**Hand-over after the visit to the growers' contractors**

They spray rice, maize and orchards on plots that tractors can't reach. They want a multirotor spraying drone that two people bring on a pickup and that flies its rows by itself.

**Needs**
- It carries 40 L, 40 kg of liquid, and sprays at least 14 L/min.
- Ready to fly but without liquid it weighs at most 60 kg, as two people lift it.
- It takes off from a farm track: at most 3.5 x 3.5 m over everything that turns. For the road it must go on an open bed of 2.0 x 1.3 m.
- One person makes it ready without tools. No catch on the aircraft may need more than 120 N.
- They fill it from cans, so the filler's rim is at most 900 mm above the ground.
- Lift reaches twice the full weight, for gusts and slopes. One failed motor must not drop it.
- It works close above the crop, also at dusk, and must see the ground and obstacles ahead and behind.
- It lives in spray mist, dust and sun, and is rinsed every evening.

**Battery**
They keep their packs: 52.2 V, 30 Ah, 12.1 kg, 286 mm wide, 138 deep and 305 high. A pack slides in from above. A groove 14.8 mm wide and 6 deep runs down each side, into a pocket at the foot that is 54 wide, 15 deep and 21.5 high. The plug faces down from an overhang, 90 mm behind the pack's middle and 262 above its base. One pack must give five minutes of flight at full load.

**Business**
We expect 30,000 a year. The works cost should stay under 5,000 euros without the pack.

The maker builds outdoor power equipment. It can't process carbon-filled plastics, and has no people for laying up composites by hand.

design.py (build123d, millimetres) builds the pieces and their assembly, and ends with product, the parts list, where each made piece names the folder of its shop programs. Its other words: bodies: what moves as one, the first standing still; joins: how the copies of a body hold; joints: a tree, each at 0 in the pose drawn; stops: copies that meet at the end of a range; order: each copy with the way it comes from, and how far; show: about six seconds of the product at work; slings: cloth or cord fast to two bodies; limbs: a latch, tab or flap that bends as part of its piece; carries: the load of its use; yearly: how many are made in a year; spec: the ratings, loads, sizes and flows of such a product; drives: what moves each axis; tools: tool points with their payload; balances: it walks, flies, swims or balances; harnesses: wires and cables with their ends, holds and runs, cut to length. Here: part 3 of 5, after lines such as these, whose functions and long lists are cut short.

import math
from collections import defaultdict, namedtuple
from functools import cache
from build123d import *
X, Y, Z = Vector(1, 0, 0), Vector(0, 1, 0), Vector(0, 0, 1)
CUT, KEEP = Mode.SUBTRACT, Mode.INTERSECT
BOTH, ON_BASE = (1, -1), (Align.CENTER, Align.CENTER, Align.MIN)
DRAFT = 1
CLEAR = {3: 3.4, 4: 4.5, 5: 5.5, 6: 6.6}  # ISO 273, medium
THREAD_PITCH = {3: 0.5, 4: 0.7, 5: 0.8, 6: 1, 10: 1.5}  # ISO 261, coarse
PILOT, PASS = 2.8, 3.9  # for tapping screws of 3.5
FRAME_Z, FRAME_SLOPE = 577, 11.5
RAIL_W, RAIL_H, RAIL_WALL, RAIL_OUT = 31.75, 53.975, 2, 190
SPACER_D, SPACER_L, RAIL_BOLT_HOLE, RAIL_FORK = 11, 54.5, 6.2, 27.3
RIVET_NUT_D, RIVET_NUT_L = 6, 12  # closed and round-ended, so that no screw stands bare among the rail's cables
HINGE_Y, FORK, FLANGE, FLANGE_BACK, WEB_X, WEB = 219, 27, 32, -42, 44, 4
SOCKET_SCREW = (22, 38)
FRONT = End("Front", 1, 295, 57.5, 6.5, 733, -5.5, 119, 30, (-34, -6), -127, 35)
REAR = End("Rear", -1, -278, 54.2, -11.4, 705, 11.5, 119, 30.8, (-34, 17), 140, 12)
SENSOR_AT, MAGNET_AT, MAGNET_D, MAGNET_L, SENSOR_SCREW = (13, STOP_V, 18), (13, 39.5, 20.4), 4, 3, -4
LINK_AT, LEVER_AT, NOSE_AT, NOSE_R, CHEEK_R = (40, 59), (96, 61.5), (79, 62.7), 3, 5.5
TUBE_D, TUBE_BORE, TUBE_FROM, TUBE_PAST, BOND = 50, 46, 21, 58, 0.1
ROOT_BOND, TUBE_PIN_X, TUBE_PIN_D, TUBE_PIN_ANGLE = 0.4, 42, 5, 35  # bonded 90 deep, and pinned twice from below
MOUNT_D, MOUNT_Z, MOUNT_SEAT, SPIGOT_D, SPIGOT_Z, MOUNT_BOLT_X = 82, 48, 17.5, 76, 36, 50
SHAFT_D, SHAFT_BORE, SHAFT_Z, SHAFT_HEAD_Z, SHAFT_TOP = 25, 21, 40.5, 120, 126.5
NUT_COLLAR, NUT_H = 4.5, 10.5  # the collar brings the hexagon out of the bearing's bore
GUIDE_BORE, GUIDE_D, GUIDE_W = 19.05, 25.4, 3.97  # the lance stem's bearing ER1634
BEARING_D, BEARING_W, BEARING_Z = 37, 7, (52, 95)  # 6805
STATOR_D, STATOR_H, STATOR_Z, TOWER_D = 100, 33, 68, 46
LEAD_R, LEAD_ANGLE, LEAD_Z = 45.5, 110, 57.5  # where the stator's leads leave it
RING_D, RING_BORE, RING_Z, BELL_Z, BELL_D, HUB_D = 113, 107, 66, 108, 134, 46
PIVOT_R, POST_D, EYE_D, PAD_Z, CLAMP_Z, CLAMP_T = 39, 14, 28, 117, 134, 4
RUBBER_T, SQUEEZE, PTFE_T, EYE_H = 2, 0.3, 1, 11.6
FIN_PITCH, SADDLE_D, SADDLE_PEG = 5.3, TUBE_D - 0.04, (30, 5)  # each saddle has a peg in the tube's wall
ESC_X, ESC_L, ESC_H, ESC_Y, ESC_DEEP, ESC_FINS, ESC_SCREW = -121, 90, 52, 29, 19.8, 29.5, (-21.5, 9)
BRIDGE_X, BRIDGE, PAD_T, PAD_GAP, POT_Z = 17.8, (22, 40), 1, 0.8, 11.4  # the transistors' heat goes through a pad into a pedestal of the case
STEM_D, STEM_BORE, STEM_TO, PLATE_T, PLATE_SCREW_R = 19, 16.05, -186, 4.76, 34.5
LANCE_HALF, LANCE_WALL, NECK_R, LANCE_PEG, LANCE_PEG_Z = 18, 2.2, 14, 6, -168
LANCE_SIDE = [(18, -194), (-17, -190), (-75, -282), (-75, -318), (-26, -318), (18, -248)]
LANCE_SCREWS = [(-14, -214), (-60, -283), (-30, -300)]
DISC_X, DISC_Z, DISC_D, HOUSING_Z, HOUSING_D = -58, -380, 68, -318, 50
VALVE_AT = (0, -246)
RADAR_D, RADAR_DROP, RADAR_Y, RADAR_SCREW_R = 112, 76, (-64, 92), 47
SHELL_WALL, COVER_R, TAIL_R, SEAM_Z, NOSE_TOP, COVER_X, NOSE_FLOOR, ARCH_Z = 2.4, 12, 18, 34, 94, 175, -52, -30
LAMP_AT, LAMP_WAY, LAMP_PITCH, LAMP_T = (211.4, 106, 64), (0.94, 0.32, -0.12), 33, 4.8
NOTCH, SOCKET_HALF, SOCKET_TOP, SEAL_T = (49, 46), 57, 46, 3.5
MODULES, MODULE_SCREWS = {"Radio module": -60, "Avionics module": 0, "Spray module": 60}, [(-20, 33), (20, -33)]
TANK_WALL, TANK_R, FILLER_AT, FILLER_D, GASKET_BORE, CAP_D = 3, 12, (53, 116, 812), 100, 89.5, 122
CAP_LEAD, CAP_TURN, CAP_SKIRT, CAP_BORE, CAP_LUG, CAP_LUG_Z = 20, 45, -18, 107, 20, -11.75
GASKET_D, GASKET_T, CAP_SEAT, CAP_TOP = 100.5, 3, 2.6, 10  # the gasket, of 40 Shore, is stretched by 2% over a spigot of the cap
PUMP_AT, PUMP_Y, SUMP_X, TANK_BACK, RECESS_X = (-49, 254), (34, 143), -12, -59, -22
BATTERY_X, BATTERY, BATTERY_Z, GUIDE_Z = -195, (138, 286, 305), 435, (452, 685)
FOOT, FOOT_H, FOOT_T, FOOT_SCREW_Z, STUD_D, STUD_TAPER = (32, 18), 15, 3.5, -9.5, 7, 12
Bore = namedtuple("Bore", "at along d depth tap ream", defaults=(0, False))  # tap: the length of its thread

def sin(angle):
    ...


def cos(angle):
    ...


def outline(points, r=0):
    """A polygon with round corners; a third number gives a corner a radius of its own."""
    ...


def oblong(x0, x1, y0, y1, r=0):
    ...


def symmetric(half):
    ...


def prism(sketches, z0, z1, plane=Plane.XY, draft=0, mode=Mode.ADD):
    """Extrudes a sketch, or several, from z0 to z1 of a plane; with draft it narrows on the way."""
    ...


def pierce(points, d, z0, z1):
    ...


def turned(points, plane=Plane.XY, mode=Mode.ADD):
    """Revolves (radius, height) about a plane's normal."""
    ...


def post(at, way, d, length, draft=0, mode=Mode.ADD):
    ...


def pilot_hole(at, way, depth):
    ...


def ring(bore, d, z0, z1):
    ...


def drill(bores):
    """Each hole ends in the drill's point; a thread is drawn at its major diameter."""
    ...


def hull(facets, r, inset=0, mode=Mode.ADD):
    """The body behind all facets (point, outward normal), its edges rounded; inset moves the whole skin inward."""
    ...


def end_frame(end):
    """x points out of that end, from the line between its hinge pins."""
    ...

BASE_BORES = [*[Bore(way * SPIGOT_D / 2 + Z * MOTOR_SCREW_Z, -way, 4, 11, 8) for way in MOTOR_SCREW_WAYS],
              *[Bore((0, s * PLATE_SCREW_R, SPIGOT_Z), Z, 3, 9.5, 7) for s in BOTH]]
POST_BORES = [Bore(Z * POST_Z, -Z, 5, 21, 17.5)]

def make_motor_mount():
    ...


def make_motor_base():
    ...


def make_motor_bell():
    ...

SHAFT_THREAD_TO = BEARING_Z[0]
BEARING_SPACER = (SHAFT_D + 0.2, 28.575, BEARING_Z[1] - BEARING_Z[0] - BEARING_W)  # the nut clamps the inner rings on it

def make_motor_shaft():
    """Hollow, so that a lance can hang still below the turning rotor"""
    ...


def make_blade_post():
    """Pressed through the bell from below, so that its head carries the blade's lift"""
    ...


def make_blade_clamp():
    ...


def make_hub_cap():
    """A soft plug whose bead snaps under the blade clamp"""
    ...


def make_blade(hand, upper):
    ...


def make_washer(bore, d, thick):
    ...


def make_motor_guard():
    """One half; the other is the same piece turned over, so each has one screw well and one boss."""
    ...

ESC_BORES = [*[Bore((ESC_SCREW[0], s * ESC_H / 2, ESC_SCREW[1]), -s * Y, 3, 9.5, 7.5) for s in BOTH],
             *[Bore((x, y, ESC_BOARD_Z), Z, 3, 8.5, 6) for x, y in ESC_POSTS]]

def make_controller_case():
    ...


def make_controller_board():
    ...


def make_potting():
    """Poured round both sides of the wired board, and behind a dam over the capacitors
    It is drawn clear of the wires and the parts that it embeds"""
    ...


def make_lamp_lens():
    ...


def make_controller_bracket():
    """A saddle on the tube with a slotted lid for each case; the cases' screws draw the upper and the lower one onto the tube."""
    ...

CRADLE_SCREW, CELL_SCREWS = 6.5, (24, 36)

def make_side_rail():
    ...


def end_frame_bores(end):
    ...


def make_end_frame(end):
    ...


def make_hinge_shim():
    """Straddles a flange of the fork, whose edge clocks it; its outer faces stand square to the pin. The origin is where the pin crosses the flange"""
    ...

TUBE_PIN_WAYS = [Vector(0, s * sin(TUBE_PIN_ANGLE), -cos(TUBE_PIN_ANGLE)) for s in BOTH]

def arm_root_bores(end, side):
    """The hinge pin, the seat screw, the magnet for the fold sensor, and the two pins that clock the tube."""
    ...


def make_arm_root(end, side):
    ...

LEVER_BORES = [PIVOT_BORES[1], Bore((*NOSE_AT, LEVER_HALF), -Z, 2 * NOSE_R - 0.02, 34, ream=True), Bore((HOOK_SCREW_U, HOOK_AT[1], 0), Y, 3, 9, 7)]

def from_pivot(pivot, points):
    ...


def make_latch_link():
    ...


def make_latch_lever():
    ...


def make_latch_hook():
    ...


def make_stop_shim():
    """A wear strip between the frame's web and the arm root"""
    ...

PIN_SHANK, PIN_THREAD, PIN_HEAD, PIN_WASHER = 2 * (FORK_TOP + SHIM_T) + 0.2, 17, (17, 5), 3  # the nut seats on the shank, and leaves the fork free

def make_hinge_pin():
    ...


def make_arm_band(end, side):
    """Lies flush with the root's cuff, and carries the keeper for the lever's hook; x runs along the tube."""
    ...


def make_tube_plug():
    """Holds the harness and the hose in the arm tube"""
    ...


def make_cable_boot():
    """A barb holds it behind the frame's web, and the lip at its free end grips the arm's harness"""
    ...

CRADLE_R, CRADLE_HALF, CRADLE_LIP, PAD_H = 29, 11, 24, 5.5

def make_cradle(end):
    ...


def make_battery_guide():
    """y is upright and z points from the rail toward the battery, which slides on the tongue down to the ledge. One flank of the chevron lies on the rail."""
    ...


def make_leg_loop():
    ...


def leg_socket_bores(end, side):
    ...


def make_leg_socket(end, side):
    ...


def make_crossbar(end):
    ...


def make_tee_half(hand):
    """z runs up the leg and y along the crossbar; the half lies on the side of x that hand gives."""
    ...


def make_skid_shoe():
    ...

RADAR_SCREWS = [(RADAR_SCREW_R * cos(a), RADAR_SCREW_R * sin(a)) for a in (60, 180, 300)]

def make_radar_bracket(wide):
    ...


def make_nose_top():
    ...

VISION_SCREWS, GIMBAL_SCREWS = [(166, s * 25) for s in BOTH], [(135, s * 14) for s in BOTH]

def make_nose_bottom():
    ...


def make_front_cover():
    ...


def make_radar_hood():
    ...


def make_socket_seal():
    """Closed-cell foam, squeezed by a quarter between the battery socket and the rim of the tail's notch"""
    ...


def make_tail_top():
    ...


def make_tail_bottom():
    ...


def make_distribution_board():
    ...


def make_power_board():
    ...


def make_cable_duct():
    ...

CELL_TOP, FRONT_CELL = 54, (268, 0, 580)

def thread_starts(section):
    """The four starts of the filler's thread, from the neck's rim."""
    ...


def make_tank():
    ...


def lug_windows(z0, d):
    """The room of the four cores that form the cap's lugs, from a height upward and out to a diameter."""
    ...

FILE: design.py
def make_tank_cap():
    """Presses its gasket by an eighth onto the neck's rim, which is z = 0.
    Its thread is four lugs, formed through slots outside the gasket in place of a core that unscrews"""
    r, bore, spigot = FILLER_D / 2, CAP_BORE / 2, GASKET_BORE / 2 + 0.9
    with BuildPart() as lugs:
        add(thread_starts([(0, -11.02), (4.5, -9.82), (4.5, -13.1), (0, -12.7)]))
        add(lug_windows(CAP_SKIRT, CAP_D), mode=KEEP)
    with BuildPart() as part:
        turned([(4, CAP_TOP), (14, CAP_TOP, 2), (16, 7), (r - 8, 7, 2), (r - 6, 5), (bore + 2.7, 5, 2), (bore + 3.1, CAP_SKIRT), (bore + 0.2, CAP_SKIRT), (bore, CAP_SEAT),
                (spigot + 0.03, CAP_SEAT), (spigot - 0.03, -3), (spigot - 1.6, -3), (spigot - 1.8, CAP_SEAT), (r - 7.3, CAP_SEAT), (r - 9.3, 4.5), (14.6, 4.5), (12.6, 7.5), (4, 7.5)])
        prism([Rot(0, 0, a) * oblong(bore + 1.2, CAP_D / 2, -1.8, 1.8) for a in range(0, 360, 30)], CAP_SKIRT, 3, draft=DRAFT)
        prism([Rot(0, 0, a) * oblong(13, r + 2, -1, 1) for a in range(30, 360, 60)], 4.6, 11, draft=DRAFT)
        add(lug_windows(CAP_LUG_Z, CAP_BORE), mode=CUT)
        add(lugs.part)
    return part.part


FOOT_BORES = [Bore((0, FOOT[1] / 2, FOOT_SCREW_Z), -Y, CLEAR[4], FOOT[1] + 2)]


def stud(seat, length, play=0, mode=Mode.ADD):
    """The cone on a load cell that centres a foot of the tank; seat is the tank's face."""
    return post(seat.origin - seat.z_dir * FOOT_T, -seat.z_dir, STUD_D + play, length, -STUD_TAPER, mode)


def tank_foot_moulding():
    """Welded under a seat of the tank. It spreads the load, and closes round the cell's stud."""
    a, b = FOOT[0] / 2, FOOT[1] / 2
    with BuildPart() as part:
        prism(oblong(-a, a, -b, b, 4), -FOOT_H, 0, draft=0.6)
        chamfer(part.edges().group_by(Axis.Z)[-1], 2.5)
        stud(Plane.XY, FOOT_H, 0.3, CUT)
        prism([oblong(s * 8, s * (a - 2.8), 2.8 - b, b - 2.8, 1.5) for s in BOTH], -FOOT_H, -FOOT_T, draft=DRAFT, mode=CUT)
    return part.part


def make_tank_foot():
    with BuildPart() as part:
        add(tank_foot_moulding())
        drill(FOOT_BORES)
    return part.part


METER_Z, METER_SCREWS, ADAPTER_SCREWS = 470, [(s * 50, -28) for s in BOTH], [(s * 26, 90) for s in BOTH]


def make_meter_plate():
    """Welded to the tank's back, so that no screw enters the tank"""
    with BuildPart() as part:
        prism(outline([(-58, -42), (58, -42), (58, -10), (36, 102), (-36, 102), (-58, -10)], 6), 0, 3, draft=3)
        for x, y in METER_SCREWS + ADAPTER_SCREWS:
            post((x, y, 3), Z, 8, 8, DRAFT)
            pilot_hole((x, y, 11), -Z, 11)
    return part.part


def lance_skin(inset):
    edges = zip(LANCE_SIDE, LANCE_SIDE[1:] + LANCE_SIDE[:1])
    facets = [((a[0], 0, a[1]), Vector(b[1] - a[1], 0, a[0] - b[0]).normalized() + Y * 0.04) for a, b in edges]
    r, grip = NECK_R - inset, STEM_D / 2 + 0.05
    with BuildPart(mode=Mode.PRIVATE) as part:
        hull([*facets, ((0, LANCE_HALF, 0), Y), ((0, -15, 0), -Y)], 8, inset)
        if inset:
            turned([(0, -140), (grip, -140), (grip, -147), (r, -148), (r, -178), (grip, -179), (grip, -182), (r, -183), (r, -215), (0, -215)])
        else:
            turned([(0, -143), (r, -143, 1.5), (r, -215), (0, -215)])
        post((DISC_X, 0, HOUSING_Z + 12 - inset), -Z, 43.4 - 3 * inset, 24)
    return part.part


LANCE_SPIGOT_Z, VALVE_SCREWS = HOUSING_Z - 7, [(VALVE_AT[0] - 10, VALVE_AT[1] + z) for z in (4, -10)]


@cache
def make_lance_shell(hand):
    """hand 1 has the screw wells and carries the valve; the other half has the bosses."""
    with BuildPart() as room:
        add(lance_skin(LANCE_WALL))
        for x, z in LANCE_SCREWS:
            post((x, 0, z), Y, 11 if hand > 0 else 7, 30, -DRAFT, CUT)
        post((0, STEM_D / 2 - 1.4, LANCE_PEG_Z), Y, LANCE_PEG - 0.3, 10, -DRAFT, CUT)
        post((DISC_X, 13, LANCE_SPIGOT_Z), Y, 7, 15, -DRAFT, CUT)
    with BuildPart() as half:
        add(lance_skin(0))
        add(room.part, mode=CUT)
        split(bisect_by=Plane.ZX)
        for x, z in LANCE_SCREWS:
            hole = [(PASS / 2, 0), (PASS / 2, 3), (3.7, 3), (4.1, 25), (0, 25)] if hand > 0 else [(PILOT / 2 + 0.05, 0), (PILOT / 2 - 0.15, 16), (0, 16)]
            turned([(0, 0), *hole], Plane((x, 0, z), z_dir=Y), CUT)
        pilot_hole((DISC_X, 13, LANCE_SPIGOT_Z), Y, 10)
        post((VALVE_AT[0] - 4, 0, -265), -Z, 15, 35, mode=CUT)
        for x, z in VALVE_SCREWS if hand > 0 else ():
            post((x, LANCE_HALF - 4, z), Y, CLEAR[3], 10, mode=CUT)
        if hand < 0:
            mirror(about=Plane.XZ, mode=Mode.REPLACE)
    return half.part


FEED_AT, FEED_WAY = Vector(24.5, 0, -44), Vector(-cos(42), 0, -sin(42))
HOUSING_FLOOR, DISC_MOTOR_D, DISC_MOTOR_H, DISC_MOTOR_SCREW, DISC_FOOT_D, DISC_FOOT_H = -34, 40, 21.5, 9.5, 43.1, 8
HOUSING_BORES = [Bore(FEED_AT - FEED_WAY * 5, FEED_WAY, 6.1, 15),
                 *[Bore((0, s * 25, z), -s * Y, d, 6) for z, d in ((LANCE_SPIGOT_Z - HOUSING_Z, PASS), (HOUSING_FLOOR + DISC_FOOT_H / 2, CLEAR[3])) for s in BOTH]]


def atomizer_housing_moulding():
    r = HOUSING_D / 2
    with BuildPart() as part:
        turned([(21.95, 0), (r - 1, 0), (r - 0.3, -51, 3), (38.5, -56, 2), (39, -61), (36.8, -61), (36.4, -57.6), (r - 2.6, -52.6, 4), (r - 3.2, HOUSING_FLOOR - 2.5, 1.2),
                (5.5, HOUSING_FLOOR - 2.5), (5.5, HOUSING_FLOOR), (21.6, HOUSING_FLOOR, 1.2)])
        pierce([(0, s * DISC_MOTOR_SCREW) for s in BOTH], CLEAR[3], -40, -30)
    return part.part


def make_atomizer_housing():
    with BuildPart() as part:
        add(atomizer_housing_moulding())
        drill(HOUSING_BORES)
    return part.part


def make_atomizer_disc():
    """Liquid falls beside the hub and is flung off the vanes; a flat in the bore takes the torque."""
    with BuildPart() as part:
        turned([(0, -5), (DISC_D / 2 - 0.1, -5), (DISC_D / 2, -3), (6.2, -3), (6, 2), (0, 2)])
        prism([Rot(0, 0, a) * oblong(19, DISC_D / 2 - 0.6, -0.6, 0.6) for a in range(10, 370, 20)], -3, -0.2, draft=2)
        with BuildSketch(Plane.XY.offset(-3)):
            Circle(4.05)
            add(oblong(3.25, 5, -5, 5), mode=CUT)
        extrude(amount=5, mode=CUT)
        pierce([(0, 0)], CLEAR[4], -5, -3)
    return part.part


STEM_TOP = -SPIGOT_Z + PLATE_T + 2
STEM_BORES = [Bore((0, 10, LANCE_PEG_Z), -Y, LANCE_PEG, 23)]


def make_lance_stem():
    """Stands still inside the lower motor's shaft, guided by a bearing in its head, and carries the hose and the lead"""
    with BuildPart() as part:
        ring(STEM_BORE, STEM_D, STEM_TO, STEM_TOP)
        drill(STEM_BORES)
    return part.part


PLATE_D, PLATE_BORE, PLATE_HOLES = 75.6, STEM_D - 0.03, [(0, s * PLATE_SCREW_R) for s in BOTH]


def make_stem_plate():
    """The stem is pressed into its reamed bore, which keeps it square while it is welded"""
    with BuildPart() as part:
        ring(PLATE_BORE, PLATE_D, 0, PLATE_T)
        pierce(PLATE_HOLES, CLEAR[3], 0, PLATE_T)
    return part.part


# ---------------------------------------------------------------- bought parts

def hexagon(flats):
    return outline([(flats / 2 / cos(30) * cos(a), flats / 2 / cos(30) * sin(a)) for a in range(0, 360, 60)])


def make_cap_screw(d, length):
    head, key = {3: (5.5, 2.5), 4: (7, 3), 5: (8.5, 4), 6: (10, 5)}[d]
    with BuildPart() as part:
        turned([(0, -length), (d * 0.38, -length), (d / 2, d * 0.12 - length), (d / 2, 0), (head / 2, 0), (head / 2, d), (0, d)])
        prism(hexagon(key), d * 0.45, d, mode=CUT)
    return part.part


def make_button_screw(d, length):
    with BuildPart() as part:
        turned([(0, -length), (d * 0.38, -length), (d / 2, d * 0.12 - length), (d / 2, 0), (d * 0.95, 0), (d * 0.95, d * 0.12), (d * 0.42, d * 0.55), (0, d * 0.55)])
        prism(hexagon(d / 2 + 0.5), d * 0.2, d, mode=CUT)
    return part.part


def make_tapping_screw(length):
    with BuildPart() as part:
        turned([(0, -length), (0.35, -length), (1.75, 2.8 - length), (1.75, 0), (3.3, 0), (3.3, 1.7), (2.25, 2.9), (0, 2.9)])
        prism(hexagon(2.5), 1.3, 3, mode=CUT)
    return part.part


def make_lock_nut(d):
    flats, body, height = {3: (5.5, 2.4, 4), 4: (7, 3.2, 5), 5: (8, 4.7, 6.2), 10: (16, 8.4, 11.5)}[d]
    with BuildPart() as part:
        prism(hexagon(flats), 0, body)
        post(Z * body, Z, flats * 0.94, height - body, 15)
        post((0, 0, 0), Z, d, height, mode=CUT)
    return part.part

def make_thin_nut():
    with BuildPart() as part:
        prism(hexagon(10), 0, 3)
        post((0, 0, 0), Z, 6, 3, mode=CUT)
    return part.part


def make_shaft_nut():
    with BuildPart() as part:
        prism(hexagon(30), -NUT_H, -NUT_COLLAR)
        post((0, 0, 0), -Z, 28.4, NUT_COLLAR)
        post((0, 0, 0), -Z, SHAFT_D, NUT_H, mode=CUT)
        post((0, 0, 0), -Z, SHAFT_D + 0.2, 2, mode=CUT)
    return part.part


def make_flanged_screw():
    with BuildPart() as part:
        turned([(0, -16), (1.9, -16), (2.5, -15.4), (2.5, 0), (5.9, 0), (5.9, 1), (4.4, 1), (2.1, 2.75), (0, 2.75)])
        prism(hexagon(3), 1, 3, mode=CUT)
    return part.part


def make_seat_screw():
    """Turned out until the lever shuts with 90 N, which takes up scatter, play and wear; its patch keeps the setting"""
    with BuildPart() as part:
        prism(hexagon(10), -4, 0)
        turned([(0, -16), (1.9, -16), (2.5, -15.4), (2.5, -4), (0, -4)])
    return part.part


def make_dowel(d, length):
    with BuildPart() as part:
        Cylinder(d / 2, length)
        chamfer(part.edges().filter_by(GeomType.CIRCLE), d / 12)
    return part.part


def make_tube_pin():
    r = TUBE_PIN_D / 2
    with BuildPart() as part:
        turned([(0, -6), (r - 0.5, -6), (r, -5), (r, 0), (4.4, 0), (4.4, 0.6), (2.2, 2.4), (0, 2.8)])
    return part.part


def make_rivet_nut():
    """Drawn without the fold that setting raises behind the wall"""
    r = RIVET_NUT_D / 2
    with BuildPart() as part:
        turned([(0, -RIVET_NUT_L), (r, -RIVET_NUT_L, 2), (r, 0), (2, 0), (2, 2 - RIVET_NUT_L), (0, 2 - RIVET_NUT_L)])
    return part.part


def make_outer_ring():
    with BuildPart() as part:
        turned([(14.42, 0.3), (16.6, 0.3), (16.6, 0), (BEARING_D / 2, 0), (BEARING_D / 2, BEARING_W), (16.6, BEARING_W), (16.6, BEARING_W - 0.3), (14.42, BEARING_W - 0.3)])
    return part.part


def make_thermal_pad():
    with BuildPart() as part:
        Box(*BRIDGE, PAD_T, align=ON_BASE)
    return part.part


def make_stator():
    """36 teeth and their windings on a hub"""
    top = STATOR_Z + STATOR_H
    with BuildPart() as part:
        turned([(TOWER_D / 2, STATOR_Z), (26, STATOR_Z), (26, STATOR_Z + 14), (33, STATOR_Z + 14), (33, STATOR_Z), (37, STATOR_Z), (37, STATOR_Z - 4.5, 3),
                (48.5, STATOR_Z - 4.5, 1), (48.5, STATOR_Z), (STATOR_D / 2, STATOR_Z), (STATOR_D / 2, top), (48.5, top), (48.5, top + 4.5, 3), (37, top + 4.5, 3),
                (37, top), (33, top), (33, top - 14), (26, top - 14), (26, top), (TOWER_D / 2, top)])
        prism([Rot(0, 0, a) * oblong(48.8, 51, -0.8, 0.8) for a in range(5, 360, 10)], STATOR_Z, top, mode=CUT)
        prism(Rot(0, 0, LEAD_ANGLE) * oblong(LEAD_R - 3, LEAD_R + 2, -9.5, 9.5, 2), LEAD_Z, STATOR_Z - 3)
    return part.part


def make_magnet_ring():
    """42 magnets in a steel ring, 0.6 off the stator."""
    r = STATOR_D / 2 + 0.6
    with BuildPart() as part:
        turned([(RING_BORE / 2, RING_Z), (RING_D / 2, RING_Z), (RING_D / 2, BELL_Z), (RING_BORE / 2, BELL_Z), (RING_BORE / 2, STATOR_Z + STATOR_H),
                (r, STATOR_Z + STATOR_H), (r, STATOR_Z), (RING_BORE / 2, STATOR_Z)])
        prism([Rot(0, 0, (k + 0.5) * 360 / 42) * oblong(r - 1, r + 2.4, -0.5, 0.5) for k in range(42)], STATOR_Z, STATOR_Z + STATOR_H, mode=CUT)
    return part.part


TUBE_WINDOW = (-166, -112)


def make_arm_tube(end):
    """Comes cut and drilled, its edges rounded and sealed: the root's pins, windows and peg holes for the speed controllers,
    the mount's bolt and, at the rear, the way down to the lance."""
    with BuildPart() as part:
        with BuildSketch(Plane.YZ.offset(TUBE_FROM - end.length)):
            Circle(TUBE_D / 2)
            Circle(TUBE_BORE / 2, mode=CUT)
        extrude(amount=end.length - TUBE_FROM + TUBE_PAST)
        prism(oblong(*TUBE_WINDOW, -9, 9, 8.9), -30, 30, Plane.XZ, mode=CUT)
        post((MOUNT_BOLT_X, 30, 0), -Y, CLEAR[5], 60, mode=CUT)
        pierce([(ESC_X + SADDLE_PEG[0], 0)], SADDLE_PEG[1] + 0.1, -30, 30)
        for way in TUBE_PIN_WAYS:
            post(X * (TUBE_PIN_X - end.length), way, TUBE_PIN_D + 0.1, 30, mode=CUT)
        if end is REAR:
            prism(oblong(-28, 16, -11, 11, 10.9), -30, 0, mode=CUT)
    return part.part


def make_standoff(length):
    with BuildPart() as part:
        prism(hexagon(7), 0, length)
        post((0, 0, 0), -Z, 4, 7)
        post(Z * length, -Z, 4, 9.5, mode=CUT)
    return part.part


def make_cradle_pad():
    with BuildPart() as part:
        turned([(0, 0), (7, 0), (5, PAD_H, 3), (0, PAD_H)])
    return part.part


def make_grommet():
    with BuildPart() as part:
        turned([(3.5, 1.3), (6.5, 1.3), (6.5, 0), (5, 0), (5, -RAIL_WALL), (5.8, -RAIL_WALL), (4.8, -RAIL_WALL - 1.3), (3.5, -RAIL_WALL - 1.3)])
    return part.part


def make_vent_valve():
    """Lets in air for the 16 L a minute that the pumps draw, and no liquid out"""
    with BuildPart() as part:
        turned([(2.5, 1.5), (6.5, 1.5), (6.5, 0), (4.15, 0), (4.15, -2.5), (4.8, -2.5), (3.5, -5), (3.3, -9), (1.2, -14), (0.4, -14), (2.5, -9)])
    return part.part


def make_cap_tether():
    """A cord round the neck, whose end is tied to a rib of the cap."""
    r, z = FILLER_D / 2 + 1.25, CAP_SKIRT - 3
    with BuildPart() as part:
        with Locations(Z * z):
            Torus(r, 1.25)
        with BuildLine() as bight:
            Spline((r, 0, z), (r + 17, -12, z - 2), (r + 12, -29, z + 7), (CAP_D / 2 * cos(30), -CAP_D / 2 * sin(30), z + 9), tangents=(X, (-cos(30), sin(30), 0)))
        with BuildSketch(Plane(bight.wire() @ 0, z_dir=bight.wire() % 0)):
            Circle(1.1)
        sweep(path=bight.wire())
    return part.part


def make_feed_nipple():
    with BuildPart() as part:
        turned([(2.5, 0), (6.5, 0, 1), (6.5, 5), (4, 6), (4, 8), (3, 8), (3, 30), (2.5, 30)])
    return part.part


def make_arm_sensor():
    with BuildPart() as part:
        prism(oblong(-8, 8, -4, 4, 1), 0, 6)
        pierce([(SENSOR_SCREW, 0)], 3, 0, 5)
    return part.part


def make_front_radar():
    with BuildPart() as part:
        turned([(0, 0), (59.5, 0), (59.5, 20), (0, 20)])
        pierce([(-x, y) for x, y in RADAR_SCREWS], 4, 0, 10)
    return part.part


def make_front_radome():
    with BuildPart() as part:
        turned([(0, 20), (59, 20), (RADAR_D / 2 - 1, 147, 5), (19, 147.7), (17, 146.9), (0, 146.9)])
    return part.part


def make_rear_radar():
    """z runs from the face that bears on the wide bracket toward the plug."""
    with BuildPart() as part:
        turned([(0, -14), (57.5, -14), (57.5, -9), (56, -8), (56, 0), (38, 0), (37, 32, 3), (14, 32), (13, 44), (7, 44), (6, 58), (0, 58)])
        pierce(RADAR_SCREWS, 4, -10, 0)
    return part.part


def make_rear_radome():
    end = RADAR_Y[0] - RADAR_Y[1]
    with BuildPart() as part:
        turned([(0, -14), (RADAR_D / 2, -14), (RADAR_D / 2 - 1, end, 4), (7, end), (7, end - 14, 1.5), (0, end - 14)])
        for z in (-18, -23):
            turned([(RADAR_D / 2 - 1, z), (RADAR_D / 2 + 1, z), (RADAR_D / 2 + 1, z - 1.2), (RADAR_D / 2 - 1, z - 1.2)], mode=CUT)
    return part.part


def make_vision_camera():
    with BuildPart() as part:
        turned([(0, -8), (6, -8), (6, 0), (8, 0), (7.5, 2), (5, 2), (4, 0.8), (0, 1.2)])
    return part.part


def make_vision_bar():
    with BuildPart() as part:
        prism(oblong(158, 174, -36, 36, 3), ARCH_Z, -62)
        prism(oblong(-76, 76, -73, -55, 8.9), 166, 190, Plane.YZ)
        for y in (-66, -32, 32, 66):
            post((190, y, -64), -X, 12 if abs(y) > 50 else 6, 2, 20, CUT)
        pierce(VISION_SCREWS, 3, ARCH_Z - 8, ARCH_Z)
    return part.part


PILOT_AT = (178, 0, -102)


def make_gimbal_base():
    x, _, z = PILOT_AT
    with BuildPart() as part:
        prism(oblong(124, 148, -42, 22, 4), ARCH_Z, ARCH_Z - 12)
        prism(outline([(126, ARCH_Z - 10), (146, ARCH_Z - 10), (150, -78), (x, z + 12), (x - 8, z - 10), (130, -84)]), 30, 42, Plane.XZ)
        post((x, -44, z), Y, 38, 22)
        pierce(GIMBAL_SCREWS, 3, ARCH_Z - 8, ARCH_Z)
        post((x, -22, z), -Y, 10, 8, mode=CUT)
    return part.part


def make_pilot_camera():
    with BuildPart() as part:
        prism(oblong(-21, 18, -17, 17, 7), -16, 12, Plane.YZ)
        turned([(0, 12), (16, 12), (15, 22), (11, 22), (9, 19), (0, 20)], Plane.YZ)
        prism([Rot(0, 0, a) * oblong(14.2, 17, -0.8, 0.8) for a in range(10, 370, 20)], 15, 22, Plane.YZ, mode=CUT)
        post(Y * -21, -Y, 9.9, 8.5)
    return part.part


def make_lamp():
    with BuildPart() as part:
        prism(oblong(-32, 32, -16, 16, 15.5), 0, LAMP_T, draft=25)
        for s in BOTH:
            post((s * LAMP_PITCH / 2, 0, 0), -Z, 19.8, 12)
            post((s * LAMP_PITCH / 2, 0, 0), Z, 18, LAMP_T, -25, CUT)
        pierce([(0, 0)], 3, 0, LAMP_T - 0.4)
    return part.part


def make_lamp_glass():
    with BuildPart() as part:
        turned([(0, 0), (9, 0), (9, 2.5), (5, 4), (0, 4.4)])
    return part.part


def make_rod_antenna():
    with BuildPart() as part:
        turned([(0, 8), (3, 8), (3, 0), (7, 0), (6.5, -12), (0, -12)])
        turned([(0, 0), (5.5, 0), (4.5, 92, 3), (0, 92)], Plane((0, 0, -9), z_dir=(sin(FRAME_SLOPE), 0, -cos(FRAME_SLOPE))))
    return part.part


def make_rtk_antenna():
    with BuildPart() as part:
        turned([(0, -8), (3, -8), (3, 0), (17.5, 0), (16, 30, 3), (0, 30)])
    return part.part


def make_module():
    """A sealed, finned case on the back of the distribution board"""
    with BuildPart() as part:
        prism(oblong(-25, 25, -38, 38, 4), -2.5, -20)
        prism(oblong(-10, 10, 0.5, 5.5), 0, -2.5)
        for at in MODULE_SCREWS:
            post(at, -Z, 7, 2.5)
        prism([oblong(x - 1, x + 1, -34, 34) for x in range(-21, 22, 7)], -20, -27)
        pierce(MODULE_SCREWS, 3, -8, 0)
    return part.part


CELL_SEAT = Plane.XY.offset(CELL_TOP - RAIL_H / 2)


def make_load_cell():
    with BuildPart() as part:
        prism(outline([(-22, 2), (14, 2), (14, 0), (43, 0), (43, 3), (17, 3), (15, 10), (-22, 10)]), -11, 11, Plane.XZ)
        stud(CELL_SEAT, FOOT_H)
        post(CELL_SEAT.origin + Vector(0, 10, FOOT_SCREW_Z), -Y, 4, 20, mode=CUT)
        pierce([(x, 0) for x in CELL_SCREWS], CLEAR[4], 0, 4)
    return part.part


def make_front_load_cell():
    """Reaches back from the front frame under the tank's brow"""
    foot = FLANGE
    beam = [(SOCKET_SCREW[0] + 8, 2), (SOCKET_SCREW[0] + 8, 15), (-10, 15), (-13, 4), (-36, 4), (-36, -8), (-3, -8), (0, 2)]
    with BuildPart() as part:
        prism(oblong(SOCKET_SCREW[0] - 8, SOCKET_SCREW[0] + 8, -46, 46, 3), foot, foot + 4)
        prism(outline([(x, foot + z) for x, z in beam]), -11, 11, Plane.XZ)
        stud(Plane(end_frame(FRONT).inverse() * Pos(FRONT_CELL)), 20)
        pierce([(SOCKET_SCREW[0], s * SOCKET_SCREW[1]) for s in BOTH], CLEAR[4], foot, foot + 4)
    return part.part


PLUG_AT, PLUG_PEG_Y = (-285, 0, 697), 30  # the battery's plug, as the aircraft stands
KEEPER, HOOK_HALF, HOOK_ROOT = (-12.5, -4), 12, (-14.5, 36)  # from the plug: the keeper's lower edge, and where the pack's hook bends


def make_battery_socket():
    """Blade contacts between two tapered pegs, which meet the pack first, and the keeper for its hook. The bus bars are soldered into the power board."""
    x, y = SOCKET_SCREW
    foot, top = FLANGE, Plane(end_frame(REAR).inverse() * Pos(PLUG_AT))
    with BuildPart() as part:
        prism(outline([(x - 12, foot), (WEB_X + REAR.posts, foot), (WEB_X + REAR.posts, SOCKET_TOP), (x - 12, SOCKET_TOP, 6)]), -SOCKET_HALF, SOCKET_HALF, Plane.XZ)
        prism(oblong(-9, 9, -33.5, 33.5, 3), -20, 0, top)
        prism(oblong(KEEPER[0], 0, -HOOK_HALF, HOOK_HALF), KEEPER[1], 0, top)
        prism([oblong(-5, 5, k - 0.6, k + 0.6) for k in range(-20, 21, 4)], 0, 14, top)
        for s in BOTH:
            turned([(0, 0), (3, 0), (3, 15), (1, 20), (0, 20)], Plane(top.location * Pos(0, s * PLUG_PEG_Y)))
        pierce([(x, s * y) for s in BOTH], CLEAR[4], foot, foot + 4)
        pierce([(x, s * y) for s in BOTH], 8.5, foot + 4, SOCKET_TOP)
    return part.part


def make_battery():
    """Its sprung hook clicks 3 under the socket's keeper, and its contacts float 1.2 each way"""
    a, b, top = BATTERY[0] / 2, BATTERY[1] / 2, BATTERY_Z + BATTERY[2]
    x, _, z = PLUG_AT
    with BuildPart() as part:
        prism(oblong(BATTERY_X - a, BATTERY_X + a, -b, b, 14), BATTERY_Z, top - 20)
        chamfer(part.edges().group_by(Axis.Z)[-1] + part.edges().group_by(Axis.Z)[0], 8)
        prism(oblong(x - 9, BATTERY_X, -45, 45, 6), z, top - 18)
        (edge, under), (mid, root) = KEEPER, HOOK_ROOT
        hook = [(edge + 3, under - 0.2), (edge + 3, under - 1.2), (mid + 1.5, under - 7), (mid - 1.5, under - 7), (mid - 1.5, 8), (mid - 13, 12), (mid - 13, 15),
                (mid - 1.5, 12), (mid - 1.5, root + 6, 3), (mid + 16, root + 6, 3), (mid + 22, 24), (mid + 6, 24), (mid + 6, root), (mid + 1.5, root), (mid + 1.5, under - 0.2)]
        prism(outline(from_pivot((x, z), hook)), -HOOK_HALF, HOOK_HALF, Plane.XZ)
        prism(outline([(-75, top - 22), (-60, top + 12, 8), (60, top + 12, 8), (75, top - 22), (60, top - 22), (51, top), (-51, top), (-60, top - 22)]),
              BATTERY_X - 12, BATTERY_X + 12, Plane.YZ)
        prism(oblong(x - 6.2, x + 6.2, -21.8, 21.8), z, z + 15, mode=CUT)
        prism(oblong(x - 7.7, x + 7.7, -23.3, 23.3), z, z + 3, draft=30, mode=CUT)
        pierce([(x, s * PLUG_PEG_Y) for s in BOTH], 8.4, z, z + 21)
        prism([oblong(BATTERY_X - 7.4, BATTERY_X + 7.4, s * (b - 6), s * (b + 1)) for s in BOTH], BATTERY_Z, top, mode=CUT)
        prism([oblong(BATTERY_X - 27, BATTERY_X + 27, s * (b - 15), s * (b + 1)) for s in BOTH], BATTERY_Z, GUIDE_Z[0] + 4.5, mode=CUT)
        prism([oblong(BATTERY_X + s * (a - 3), BATTERY_X + s * (a + 1), y - 4, y + 4) for s in BOTH for y in range(-100, 101, 20)], BATTERY_Z + 25, top - 90, mode=CUT)
    return part.part


def knurl(d, z0, z1, plane, ribs=10):
    prism(outline([(r * cos(a + k), r * sin(a + k)) for a in range(0, 360, 360 // ribs)
                   for r, k in ((d / 2 - 3, 0), (d / 2, 4), (d / 2, 180 / ribs), (d / 2 - 3, 180 / ribs + 4))]), z0, z1, plane)


def make_sump_filter():
    """A cross with the strainer behind its rear cap and a union nut for each pump."""
    reach = SUMP_X - PUMP_AT[0]
    with BuildPart() as part:
        post(Y * -PUMP_Y[0], Y, 40, 2 * PUMP_Y[0])
        turned([(0, -22), (16, -22), (16, reach - 6), (14.5, reach - 4), (14.5, reach), (12.4, reach), (12.4, reach + 4), (0, reach + 4)], Plane.YZ)
        knurl(40, -33, -21, Plane.YZ, 6)
        for s in BOTH:
            knurl(64, 22, PUMP_Y[0] + 10, Plane((0, 0, 0), z_dir=s * Y))
            post(Y * s * PUMP_Y[0], s * Y, 48, 10, mode=CUT)
        post(Y * -PUMP_Y[0], Y, 24, 2 * PUMP_Y[0], mode=CUT)
        post(X * -19, X, 19, 80, mode=CUT)
    return part.part


UNION_D, UNION_L = 14, 10  # union nuts for hose 10 x 7
PUMP_OUTLET, PUMP_LEAN, PUMP_LEAD = (56, 52), 5, (36, 0, PUMP_Y[1] - 2)


def make_pump():
    """z runs out from the sump, x along the outlet; the lead leaves the cover on the end shield."""
    a, b = PUMP_Y
    with BuildPart() as part:
        turned([(0, a), (24, a), (24, a + 10), (30, a + 10), (30, a + 36), (27, a + 38), (27, a + 44),
                (29, a + 45), (29, a + 50), (24, a + 51), (24, b - 22), (28, b - 21), (28, b - 12, 3), (0, b - 12)])
        prism([Rot(0, 0, k) * oblong(22, 28.5, -1.2, 1.2) for k in range(15, 360, 30)], a + 50, b - 20)  # the motor's cooling ribs
        for k in range(45, 360, 90):  # the end shield's ears and screws
            post((28 * cos(k), 28 * sin(k), b - 21), Z, 11, 8)
            post((28 * cos(k), 28 * sin(k), b - 13), Z, 6, 3)
        prism(outline(symmetric([(-40, 11, 5), (-16, 17, 10), (PUMP_LEAD[0], 17, 4)])), b - 12, b + 6)
        chamfer(part.edges().group_by(Axis.Z)[-1], 3.5)
        prism(oblong(-14, 26, -8, 8, 3), b + 6, b + 4.5, mode=CUT)
        post(Z * PUMP_OUTLET[0], X, 11, PUMP_OUTLET[1])
        post((PUMP_OUTLET[1], 0, PUMP_OUTLET[0]), -X, UNION_D, UNION_L)
        turned([(0, a), (11, a), (11, a + 14), (25, a + 14), (25, a + 30), (14, a + 30), (14, a + 58), (3, a + 58), (3, a + 66), (0, a + 66)], mode=CUT)
        post(Z * PUMP_OUTLET[0], X, 8, PUMP_OUTLET[1], mode=CUT)
    return part.part


def make_impeller():
    a = PUMP_Y[0]
    with BuildPart() as part:
        turned([(0, a + 26), (22, a + 26), (22, a + 29), (13, a + 29), (13, a + 57.9), (2.97, a + 57.9), (2.97, a + 65), (0, a + 65)])
        prism([Rot(0, 0, k) * oblong(7, 21, 2, 4) for k in range(0, 360, 60)], a + 14.2, a + 26)
    return part.part


METER_PORT = (28, 14, 32)


def make_flow_meter():
    x, z, reach = METER_PORT
    with BuildPart() as part:
        prism(oblong(-56, 56, -7, 7, 4), 0, 3)
        prism(oblong(-42, 42, -20, 20, 5), 0, 30)
        for s in BOTH:
            post((s * x, -reach, z), Y, 11, 2 * reach)
            for k in BOTH:
                post((s * x, k * reach, z), -k * Y, UNION_D, UNION_L)
            post((s * x, -reach, z), Y, 8, 2 * reach, mode=CUT)
        pierce([(x, 0) for x, _ in METER_SCREWS], PASS, 0, 3)
    return part.part


def make_level_gauge():
    with BuildPart() as part:
        prism(oblong(-32, 32, -6, 6, 4), 0, 3)
        prism(oblong(-20, 20, -22, 22, 4), 0, 26)
        pierce([(x, 0) for x, _ in ADAPTER_SCREWS], PASS, 0, 3)
    return part.part


VALVE_IN, VALVE_OUT = (0, 0, VALVE_AT[1] + 22), (VALVE_AT[0] - 4, 0, VALVE_AT[1] - 52)


def make_valve():
    x, z = VALVE_AT
    with BuildPart() as part:
        prism(outline([(x - 20, z + 12), (x + 11, z + 12), (x + 11, z - 2), (x + 1, z - 16), (x - 20, z - 16)], 2), LANCE_WALL - LANCE_HALF, 12, Plane.XZ)
        post(VALVE_IN, -Z, UNION_D, UNION_L + 2)
        post(VALVE_OUT, Z, UNION_D, 42)
        for x, z in VALVE_SCREWS:
            post((x, LANCE_HALF - LANCE_WALL, z), -Y, 3, 8, mode=CUT)
    return part.part


def make_disc_motor():
    with BuildPart() as part:
        turned([(5, 0), (DISC_FOOT_D / 2, 0, 1.4), (DISC_FOOT_D / 2, DISC_FOOT_H), (DISC_MOTOR_D / 2, DISC_FOOT_H), (DISC_MOTOR_D / 2, DISC_MOTOR_H, 2),
                (0, DISC_MOTOR_H), (0, 20), (5, 20)])
        for s in BOTH:
            post((0, s * DISC_FOOT_D / 2, DISC_FOOT_H / 2), -s * Y, 3, 7, mode=CUT)
        pierce([(0, s * DISC_MOTOR_SCREW) for s in BOTH], 3, 0, 7)
    return part.part


DISC_SEAT = DISC_Z + 2 - HOUSING_Z - HOUSING_FLOOR


def make_disc_shaft():
    tip = DISC_SEAT - 5
    with BuildPart() as part:
        turned([(0, 19.9), (4.97, 19.9), (4.97, DISC_SEAT), (4, DISC_SEAT), (4, tip), (2, tip), (2, tip + 9.8), (0, tip + 9.8)])
        prism(oblong(3.2, 5, -5, 5), tip, DISC_SEAT, mode=CUT)
    return part.part


HOSE_D, ELBOW_AT, ELBOW_L, ELBOW_TURN, TIE_H, TIE_PITCH = 10, Vector(0, 11, 9), 19, 25, 5, 95
ELBOW_WAYS = {s: Vector(s * sin(45), cos(45)) for s in BOTH}


def make_tie_mount(side):
    """The cable lies along x on the bridge."""
    with BuildPart() as part:
        prism(oblong(-side / 2, side / 2, -side / 2, side / 2, 1), 0, 1.5)
        prism(oblong(-4.5, 4.5, -2, 2), 1.5, TIE_H)
        prism(oblong(-2.5, 2.5, -3, 3), 1.5, TIE_H - 1.5, mode=CUT)
    return part.part


def make_hose_union():
    """An elbow that parts the tank's hose from the arm's; z is its screw's axis."""
    with BuildPart() as part:
        prism(oblong(-5, 5, -5, ELBOW_AT.Y), 0, 2.5)
        post(Y * ELBOW_AT.Y, Z, 13, ELBOW_AT.Z + 6.5)
        for way in ELBOW_WAYS.values():
            post(ELBOW_AT + way * 3, way, 10, ELBOW_L - 3)
            post(ELBOW_AT + way * ELBOW_L, -way, UNION_D, UNION_L)
        post(ELBOW_AT - Z * 4, Z, 9, 8, mode=CUT)
        for way in ELBOW_WAYS.values():
            post(ELBOW_AT + way * 2, way, 6, ELBOW_L, mode=CUT)
        pierce([(0, 0)], CLEAR[4], 0, 3)
    return part.part


# ---------------------------------------------------------------- list of pieces

CASTING, NYLON, GREY, BLACK, COATED = "aluminium A380", "PA6-GF30", "#a6a9ad plastic", "#222224 plastic", "#262628 paint"
WHITE, DARK, STAINLESS = "#eef0f4 plastic", "#55575b plastic", "stainless steel 304"
SIDE_NAMES = {1: "left", -1: "right"}
BLADE_NAMES = {(hand, upper): f"{'Upper' if upper else 'Lower'} blade {'CCW' if hand > 0 else 'CW'}" for hand in BOTH for upper in (True, False)}
pieces, makers = {}, {}


def made(name, material, finish, maker, *sizes, **more):
    pieces[name], makers[name] = {"folder": name.lower().replace(" ", "_"), "material": material, "finish": finish, **more}, (maker, *sizes)


def bought(name, what, maker, *sizes, **more):
    pieces[name], makers[name] = {"bought": what, **more}, (maker, *sizes)


def unit(name, what, grams, finish, maker, *sizes, material="PC", **more):
    bought(name, what, maker, *sizes, grams=grams, finish=finish, material=material, **more)


def thread(d, at, way, length, male=False, pitch=None):
    return {"male": male, "d": d, "pitch": pitch or THREAD_PITCH[d], "from": Vector(at), "to": Vector(at) + Vector(way) * length}


def tapped(bores):
    return [thread(bore.d, bore.at, bore.along, bore.tap) for bore in bores if bore.tap]


made("Side rail", "aluminium 6063-T6", COATED, make_side_rail)
for end in (FRONT, REAR):
    made(f"{end.name} frame", CASTING, COATED, make_end_frame, end, threads=tapped(end_frame_bores(end)))
    made(f"{end.name} crossbar", "aluminium 6063-T6", COATED, make_crossbar, end)
    made(f"{end.name} arm cradle", NYLON, BLACK, make_cradle, end)
    unit(f"{end.name} arm tube", "carbon fibre tube 50 x 46 with an insulating outer ply, cut and drilled", 350, "#303033 plastic", make_arm_tube, end, material="carbon fibre")
    bought(f"{end.name} standoff", f"hexagon standoff M4 x {end.posts}, male and female", make_standoff, end.posts, material=STAINLESS, finish="steel",
           threads=[thread(4, (0, 0, 0), -Z, 7, True), thread(4, Z * end.posts, -Z, 9.5)])
    for side, word in SIDE_NAMES.items():
        made(f"{end.name} {word} arm root", CASTING, COATED, make_arm_root, end, side * end.sign, threads=tapped(arm_root_bores(end, side * end.sign)))
        made(f"{end.name} {word} arm band", NYLON, BLACK, make_arm_band, end, side * end.sign)
        made(f"{end.name} {word} leg socket", CASTING, COATED, make_leg_socket, end, side, threads=tapped(leg_socket_bores(end, side)))
made("Hinge pin", "alloy steel 42CrMo4", "zinc steel", make_hinge_pin, threads=[thread(10, Z * -(PIN_SHANK + 1.5), -Z, PIN_THREAD - 1.5, True)])
made("Hinge shim", "acetal (POM)", BLACK, make_hinge_shim)
made("Latch link", CASTING, COATED, make_latch_link)
made("Latch lever", CASTING, COATED, make_latch_lever, threads=tapped(LEVER_BORES))
made("Latch hook", "acetal (POM)", BLACK, make_latch_hook)
made("Cable boot", "rubber EPDM", "black rubber", make_cable_boot)
made("Tube plug", "rubber EPDM", "black rubber", make_tube_plug)
made("Battery guide", NYLON, BLACK, make_battery_guide)
made("Leg loop", "aluminium 6061-T6", COATED, make_leg_loop)
made("Tee half A", NYLON, BLACK, make_tee_half, 1)
made("Tee half B", NYLON, BLACK, make_tee_half, -1)
made("Skid shoe", "TPU", BLACK, make_skid_shoe)
made("Wide radar bracket", NYLON, BLACK, make_radar_bracket, True)
made("Narrow radar bracket", NYLON, BLACK, make_radar_bracket, False)
made("Motor mount", CASTING, COATED, make_motor_mount)
made("Motor base", CASTING, "aluminium", make_motor_base, threads=tapped(BASE_BORES))
made("Motor bell", CASTING, COATED, make_motor_bell)
made("Bearing spacer", "aluminium 6061-T6", "aluminium", make_washer, *BEARING_SPACER)
made("Blade post", STAINLESS, "stainless steel", make_blade_post, threads=tapped(POST_BORES))
made("Motor shaft", STAINLESS, "stainless steel", make_motor_shaft, threads=[thread(SHAFT_D, Z * SHAFT_Z, Z, SHAFT_THREAD_TO - SHAFT_Z, True, 1)])
made("Blade clamp", CASTING, COATED, make_blade_clamp)
made("Hub cap", "TPU", BLACK, make_hub_cap)
for kind, name in BLADE_NAMES.items():
    made(name, NYLON, WHITE, make_blade, *kind)
made("Rubber washer", "rubber EPDM", "black rubber", make_washer, POST_D + 0.2, EYE_D - 1, RUBBER_T)
made("Motor guard", "PP", "#2c2c2e plastic", make_motor_guard)
made("Controller case", CASTING, COATED, make_controller_case, threads=tapped(ESC_BORES))
made("Controller board", "FR4", "green plastic", make_controller_board)
made("Controller bracket", NYLON, BLACK, make_controller_bracket)
made("Lamp lens", "PC", "clear", make_lamp_lens)
made("Distribution board", "FR4", "green plastic", make_distribution_board)
made("Power board", "FR4", "green plastic", make_power_board)
for name, maker in (("Nose top", make_nose_top), ("Nose bottom", make_nose_bottom), ("Front cover", make_front_cover), ("Radar hood", make_radar_hood),
                    ("Tail top", make_tail_top), ("Tail bottom", make_tail_bottom)):
    made(name, "ASA", GREY, maker)
made("Cable duct", "ASA", DARK, make_cable_duct)
made("Tank", "HDPE", "#e2e3e6 plastic", make_tank)
made("Tank cap", "PP", "#333336 plastic", make_tank_cap)
made("Cap gasket", "rubber EPDM", "black rubber", make_washer, GASKET_BORE, GASKET_D, GASKET_T)
made("Tank foot", "HDPE", BLACK, make_tank_foot)
made("Socket seal", "foam", "black rubber", make_socket_seal)
made("Meter plate", "HDPE", BLACK, make_meter_plate)
made("Lance stem", STAINLESS, "stainless steel", make_lance_stem)
made("Stem plate", STAINLESS, "stainless steel", make_stem_plate)
made("Lance shell A", NYLON, BLACK, make_lance_shell, 1)
made("Lance shell B", NYLON, BLACK, make_lance_shell, -1)
made("Atomizer housing", NYLON, BLACK, make_atomizer_housing)
made("Atomizer disc", "acetal (POM)", BLACK, make_atomizer_disc)

MOTOR = "frameless brushless outrunner motor kit 10033, 48 KV, 52 V 4000 W"
PUMP = "magnetic-drive impeller pump with brushless motor, 52 V 120 W, 12 L/min"
DISC_MOTOR = "sealed brushless atomizer motor with driver, 52 V 400 W"
GIMBAL = "pilot camera on a tilt servo motor, 12 V 4 W"
FRONT_RADAR, REAR_RADAR = "phased-array radar, upright, 15 V 12 W", "phased-array radar, lying, 15 V 12 W"
STEM_BEARING = "sealed stainless thin-section ball bearing 19.05 x 25.4 x 3.97"
LAMP = "twin LED spot lamp 15 V 6 W"
unit("Stator", MOTOR, 760, "copper", make_stator, material="electrical steel M270-35A")
unit("Magnet ring", MOTOR, 300, COATED, make_magnet_ring, material="mild steel S235")
bought("Bearing inner ring", "BEARING 6805", make_washer, SHAFT_D, 28.8, BEARING_W)
bought("Bearing outer ring", "BEARING 6805", make_outer_ring)

unit("Shaft nut", "prevailing-torque collar nut M25 x 1", 17, "steel", make_shaft_nut, material=STAINLESS, threads=[thread(SHAFT_D, Z * -2, -Z, NUT_H - 2, pitch=1)])
unit("Stem bearing inner ring", STEM_BEARING, 1.7, "steel", make_washer, GUIDE_BORE, 20.7, GUIDE_W, material="stainless steel 420")
unit("Stem bearing outer ring", STEM_BEARING, 3, "steel", make_washer, 20.74, GUIDE_D, GUIDE_W, material="stainless steel 420")
unit("Blade screw", "flanged button head screw M5 x 16", 3.3, "stainless steel", make_flanged_screw, material=STAINLESS, threads=[thread(5, (0, 0, 0), -Z, 16, True)])
unit("PTFE washer", "PTFE washer 14.2 x 27 x 1", 1, WHITE, make_washer, POST_D + 0.2, EYE_D - 1, PTFE_T, material="PTFE")
unit("Seat screw", "hardened hexagon stop screw M5 x 12 with locking patch", 5, "blackened steel", make_seat_screw, material="stainless steel 420",
     threads=[thread(5, Z * -4, -Z, 12, True)])
unit("Latch pin", "hardened stainless dowel pin 6 x 28", 6, "stainless steel", make_dowel, 2 * NOSE_R, 28, material="stainless steel 420")
unit("Tube pin", "round head grooved pin 5 x 6", 1.7, "blackened steel", make_tube_pin, material=STAINLESS)
unit("Arm magnet", "epoxy-coated neodymium magnet 4 x 3, N42", 0.3, "blackened steel", make_dowel, MAGNET_D, MAGNET_L, material="NdFeB")
unit("Rivet nut", "closed-end flush rivet nut M4", 1.5, "stainless steel", make_rivet_nut, material=STAINLESS, threads=[thread(4, (0, 0, 0), -Z, RIVET_NUT_L - 2)])
unit("Stop shim", "stainless shim strip 50 x 12.5 x 0.8", 4, "stainless steel", make_stop_shim, material=STAINLESS)
unit("Rail spacer", "aluminium spacer 6.2 x 11 x 54.5", 9.5, "aluminium", make_washer, RAIL_BOLT_HOLE, SPACER_D, SPACER_L, material="aluminium 6061-T6")
unit("Grommet", "rubber grommet 7 for a hole of 10 in a wall of 2", 0.4, "black rubber", make_grommet, material="rubber EPDM")
unit("Vent valve", "duckbill vent valve for a hole of 8", 0.7, "black rubber", make_vent_valve, material="silicone")
unit("Cap tether", "braided polyester cord 2.5", 2, WHITE, make_cap_tether, material="fabric", flexible=True)
unit("Lance band", "stainless band clamp 7 x 0.6 for 28", 3, "blackened steel", make_washer, 2 * NECK_R, 2 * NECK_R + 1.2, 7, material=STAINLESS, flexible=True)
unit("Hinge washer", "thick washer 10.2 x 20 x 3", 5.5, "stainless steel", make_washer, 10.2, 20, PIN_WASHER, material=STAINLESS)
unit("Thermal pad", "insulating thermal gap pad 22 x 40 x 1, 6 W/mK", 3, GREY, make_thermal_pad, material="silicone")
unit("Potting", "clear two-part silicone potting resin", 27, "clear", make_potting, material="silicone")
unit("Cradle pad", "self-adhesive rubber bumper 14 x 5.5", 1, "black rubber", make_cradle_pad, material="rubber EPDM")
unit("Arm sensor", "potted Hall sensor, switching at 15 mT, 5 to 24 V 0.1 W", 8, BLACK, make_arm_sensor, threads=[thread(3, X * SENSOR_SCREW, Z, 5)])
unit("Front radar", FRONT_RADAR, 330, "#3a3b3e plastic", make_front_radar, threads=[thread(4, (-x, y, 0), Z, 10) for x, y in RADAR_SCREWS])
unit("Front radome", FRONT_RADAR, 150, GREY, make_front_radome)
unit("Rear radar", REAR_RADAR, 330, BLACK, make_rear_radar, threads=[thread(4, (x, y, 0), -Z, 10) for x, y in RADAR_SCREWS])
unit("Rear radome", REAR_RADAR, 150, GREY, make_rear_radome)
unit("Vision camera", "camera module 5 V 0.5 W", 8, BLACK, make_vision_camera, threads=[thread(12, (0, 0, 0), -Z, 8, True, 0.5)])
unit("Camera ring", "knurled lens lock ring M12 x 0.5", 0.5, BLACK, make_washer, 12, 15, 3, material="aluminium 6061-T6", threads=[thread(12, (0, 0, 0), Z, 3, pitch=0.5)])
unit("Vision bar", "binocular camera module 5 V 2 W", 80, DARK, make_vision_bar, threads=[thread(3, (x, y, ARCH_Z), -Z, 8) for x, y in VISION_SCREWS])
unit("Gimbal base", GIMBAL, 60, DARK, make_gimbal_base, threads=[thread(3, (x, y, ARCH_Z), -Z, 8) for x, y in GIMBAL_SCREWS])
unit("Pilot camera", GIMBAL, 45, BLACK, make_pilot_camera)
unit("Lamp", LAMP, 30, "#3a3b3e plastic", make_lamp, threads=[thread(3, (0, 0, 0), Z, LAMP_T - 0.4)])
unit("Lamp glass", LAMP, 2, "chrome", make_lamp_glass)
unit("Rod antenna", "2.4 and 5.8 GHz rod antenna on an SMA bulkhead jack", 18, BLACK, make_rod_antenna, threads=[thread(6, (0, 0, 0), Z, 8, True)])
unit("RTK antenna", "helical GNSS antenna on an SMA bulkhead jack", 25, GREY, make_rtk_antenna, threads=[thread(6, (0, 0, 0), -Z, 8, True)])
for name, what in zip(MODULES, ("radio and RTK receiver module 12 V 8 W", "flight controller module with IMU, compass and barometer, 12 V 8 W",
                                "spray controller module 12 V 2 W")):
    unit(name, what, 110, COATED, make_module, material="aluminium 6061-T6", threads=[thread(3, (x, y, 0), -Z, 8) for x, y in MODULE_SCREWS])
unit("Load cell", "beam load cell 50 kg", 45, COATED, make_load_cell, material="aluminium 7075-T6",
     threads=[thread(4, CELL_SEAT.origin + Vector(0, 4.7, FOOT_SCREW_Z), -Y, 9.4)])
unit("Front load cell", "beam load cell 50 kg, flanged", 70, COATED, make_front_load_cell, material="aluminium 7075-T6")
unit("Battery socket", "blade battery connector 60 V 400 A, 700 A for 10 s", 170, "#4a4030 plastic", make_battery_socket, material="PBT-GF30")
unit("Battery", "lithium battery pack 14S 52.2 V 30 Ah with protection board, thermistor, fuse, power switch and latch", 12100, BLACK, make_battery)
unit("Sump filter", "spin-weld suction strainer with two pump unions and their O-rings", 150, BLACK, make_sump_filter, material="HDPE",
     threads=[thread(48, Y * s * PUMP_Y[0], s * Y, 10, pitch=3) for s in BOTH])
unit("Pump", PUMP, 300, BLACK, make_pump, material="PP-GF30", threads=[thread(48, Z * PUMP_Y[0], Z, 10, True, 3)])
unit("Impeller", PUMP, 50, WHITE, make_impeller, material="PPS-GF40")
unit("Flow meter", "two-channel electromagnetic flow meter 12 V 1 W", 130, BLACK, make_flow_meter)
unit("Level gauge", "capacitive level gauge with the tank's junction board and a current-limited 12 V outlet, 52 V 2 W", 60, BLACK, make_level_gauge)
unit("Valve", "solenoid valve, normally shut, 52 V 5 W", 85, BLACK, make_valve, material="PP-GF30",
     threads=[thread(3, (x, LANCE_HALF - LANCE_WALL, z), -Y, 8) for x, z in VALVE_SCREWS])
unit("Disc motor", DISC_MOTOR, 125, COATED, make_disc_motor, material="aluminium 6061-T6",
     threads=[thread(3, at, way, 7) for s in BOTH for at, way in ((Y * s * DISC_MOTOR_SCREW, Z), ((0, s * DISC_FOOT_D / 2, DISC_FOOT_H / 2), -s * Y))])
unit("Disc motor shaft", DISC_MOTOR, 25, "steel", make_disc_shaft, material=STAINLESS, threads=[thread(4, Z * (DISC_SEAT - 5), Z, 9.8)])
unit("Feed nipple", "stainless nipple 6 x 30 with a clamp ring for hose 10 x 7", 5, "steel", make_feed_nipple, material=STAINLESS)
unit("Tie mount", "self-adhesive cable tie mount 13 x 13", 0.5, BLACK, make_tie_mount, 13, material="PA6")
unit("Tank tie mount", "weld-on cable tie mount 19 x 19", 0.7, WHITE, make_tie_mount, 19, material="HDPE")
unit("Hose union", "elbow union with foot and two nuts for hose 10 x 7", 6, BLACK, make_hose_union, material="PP-GF30")
for d, length in ((3, 8), (3, 12), (3, 16), (3, 30), (4, 10), (4, 12), (4, 45), (5, 65), (6, 75)):
    bought(f"Screw M{d}x{length}", f"ISO4762 M{d}x{length}", make_cap_screw, d, length, finish="stainless steel")
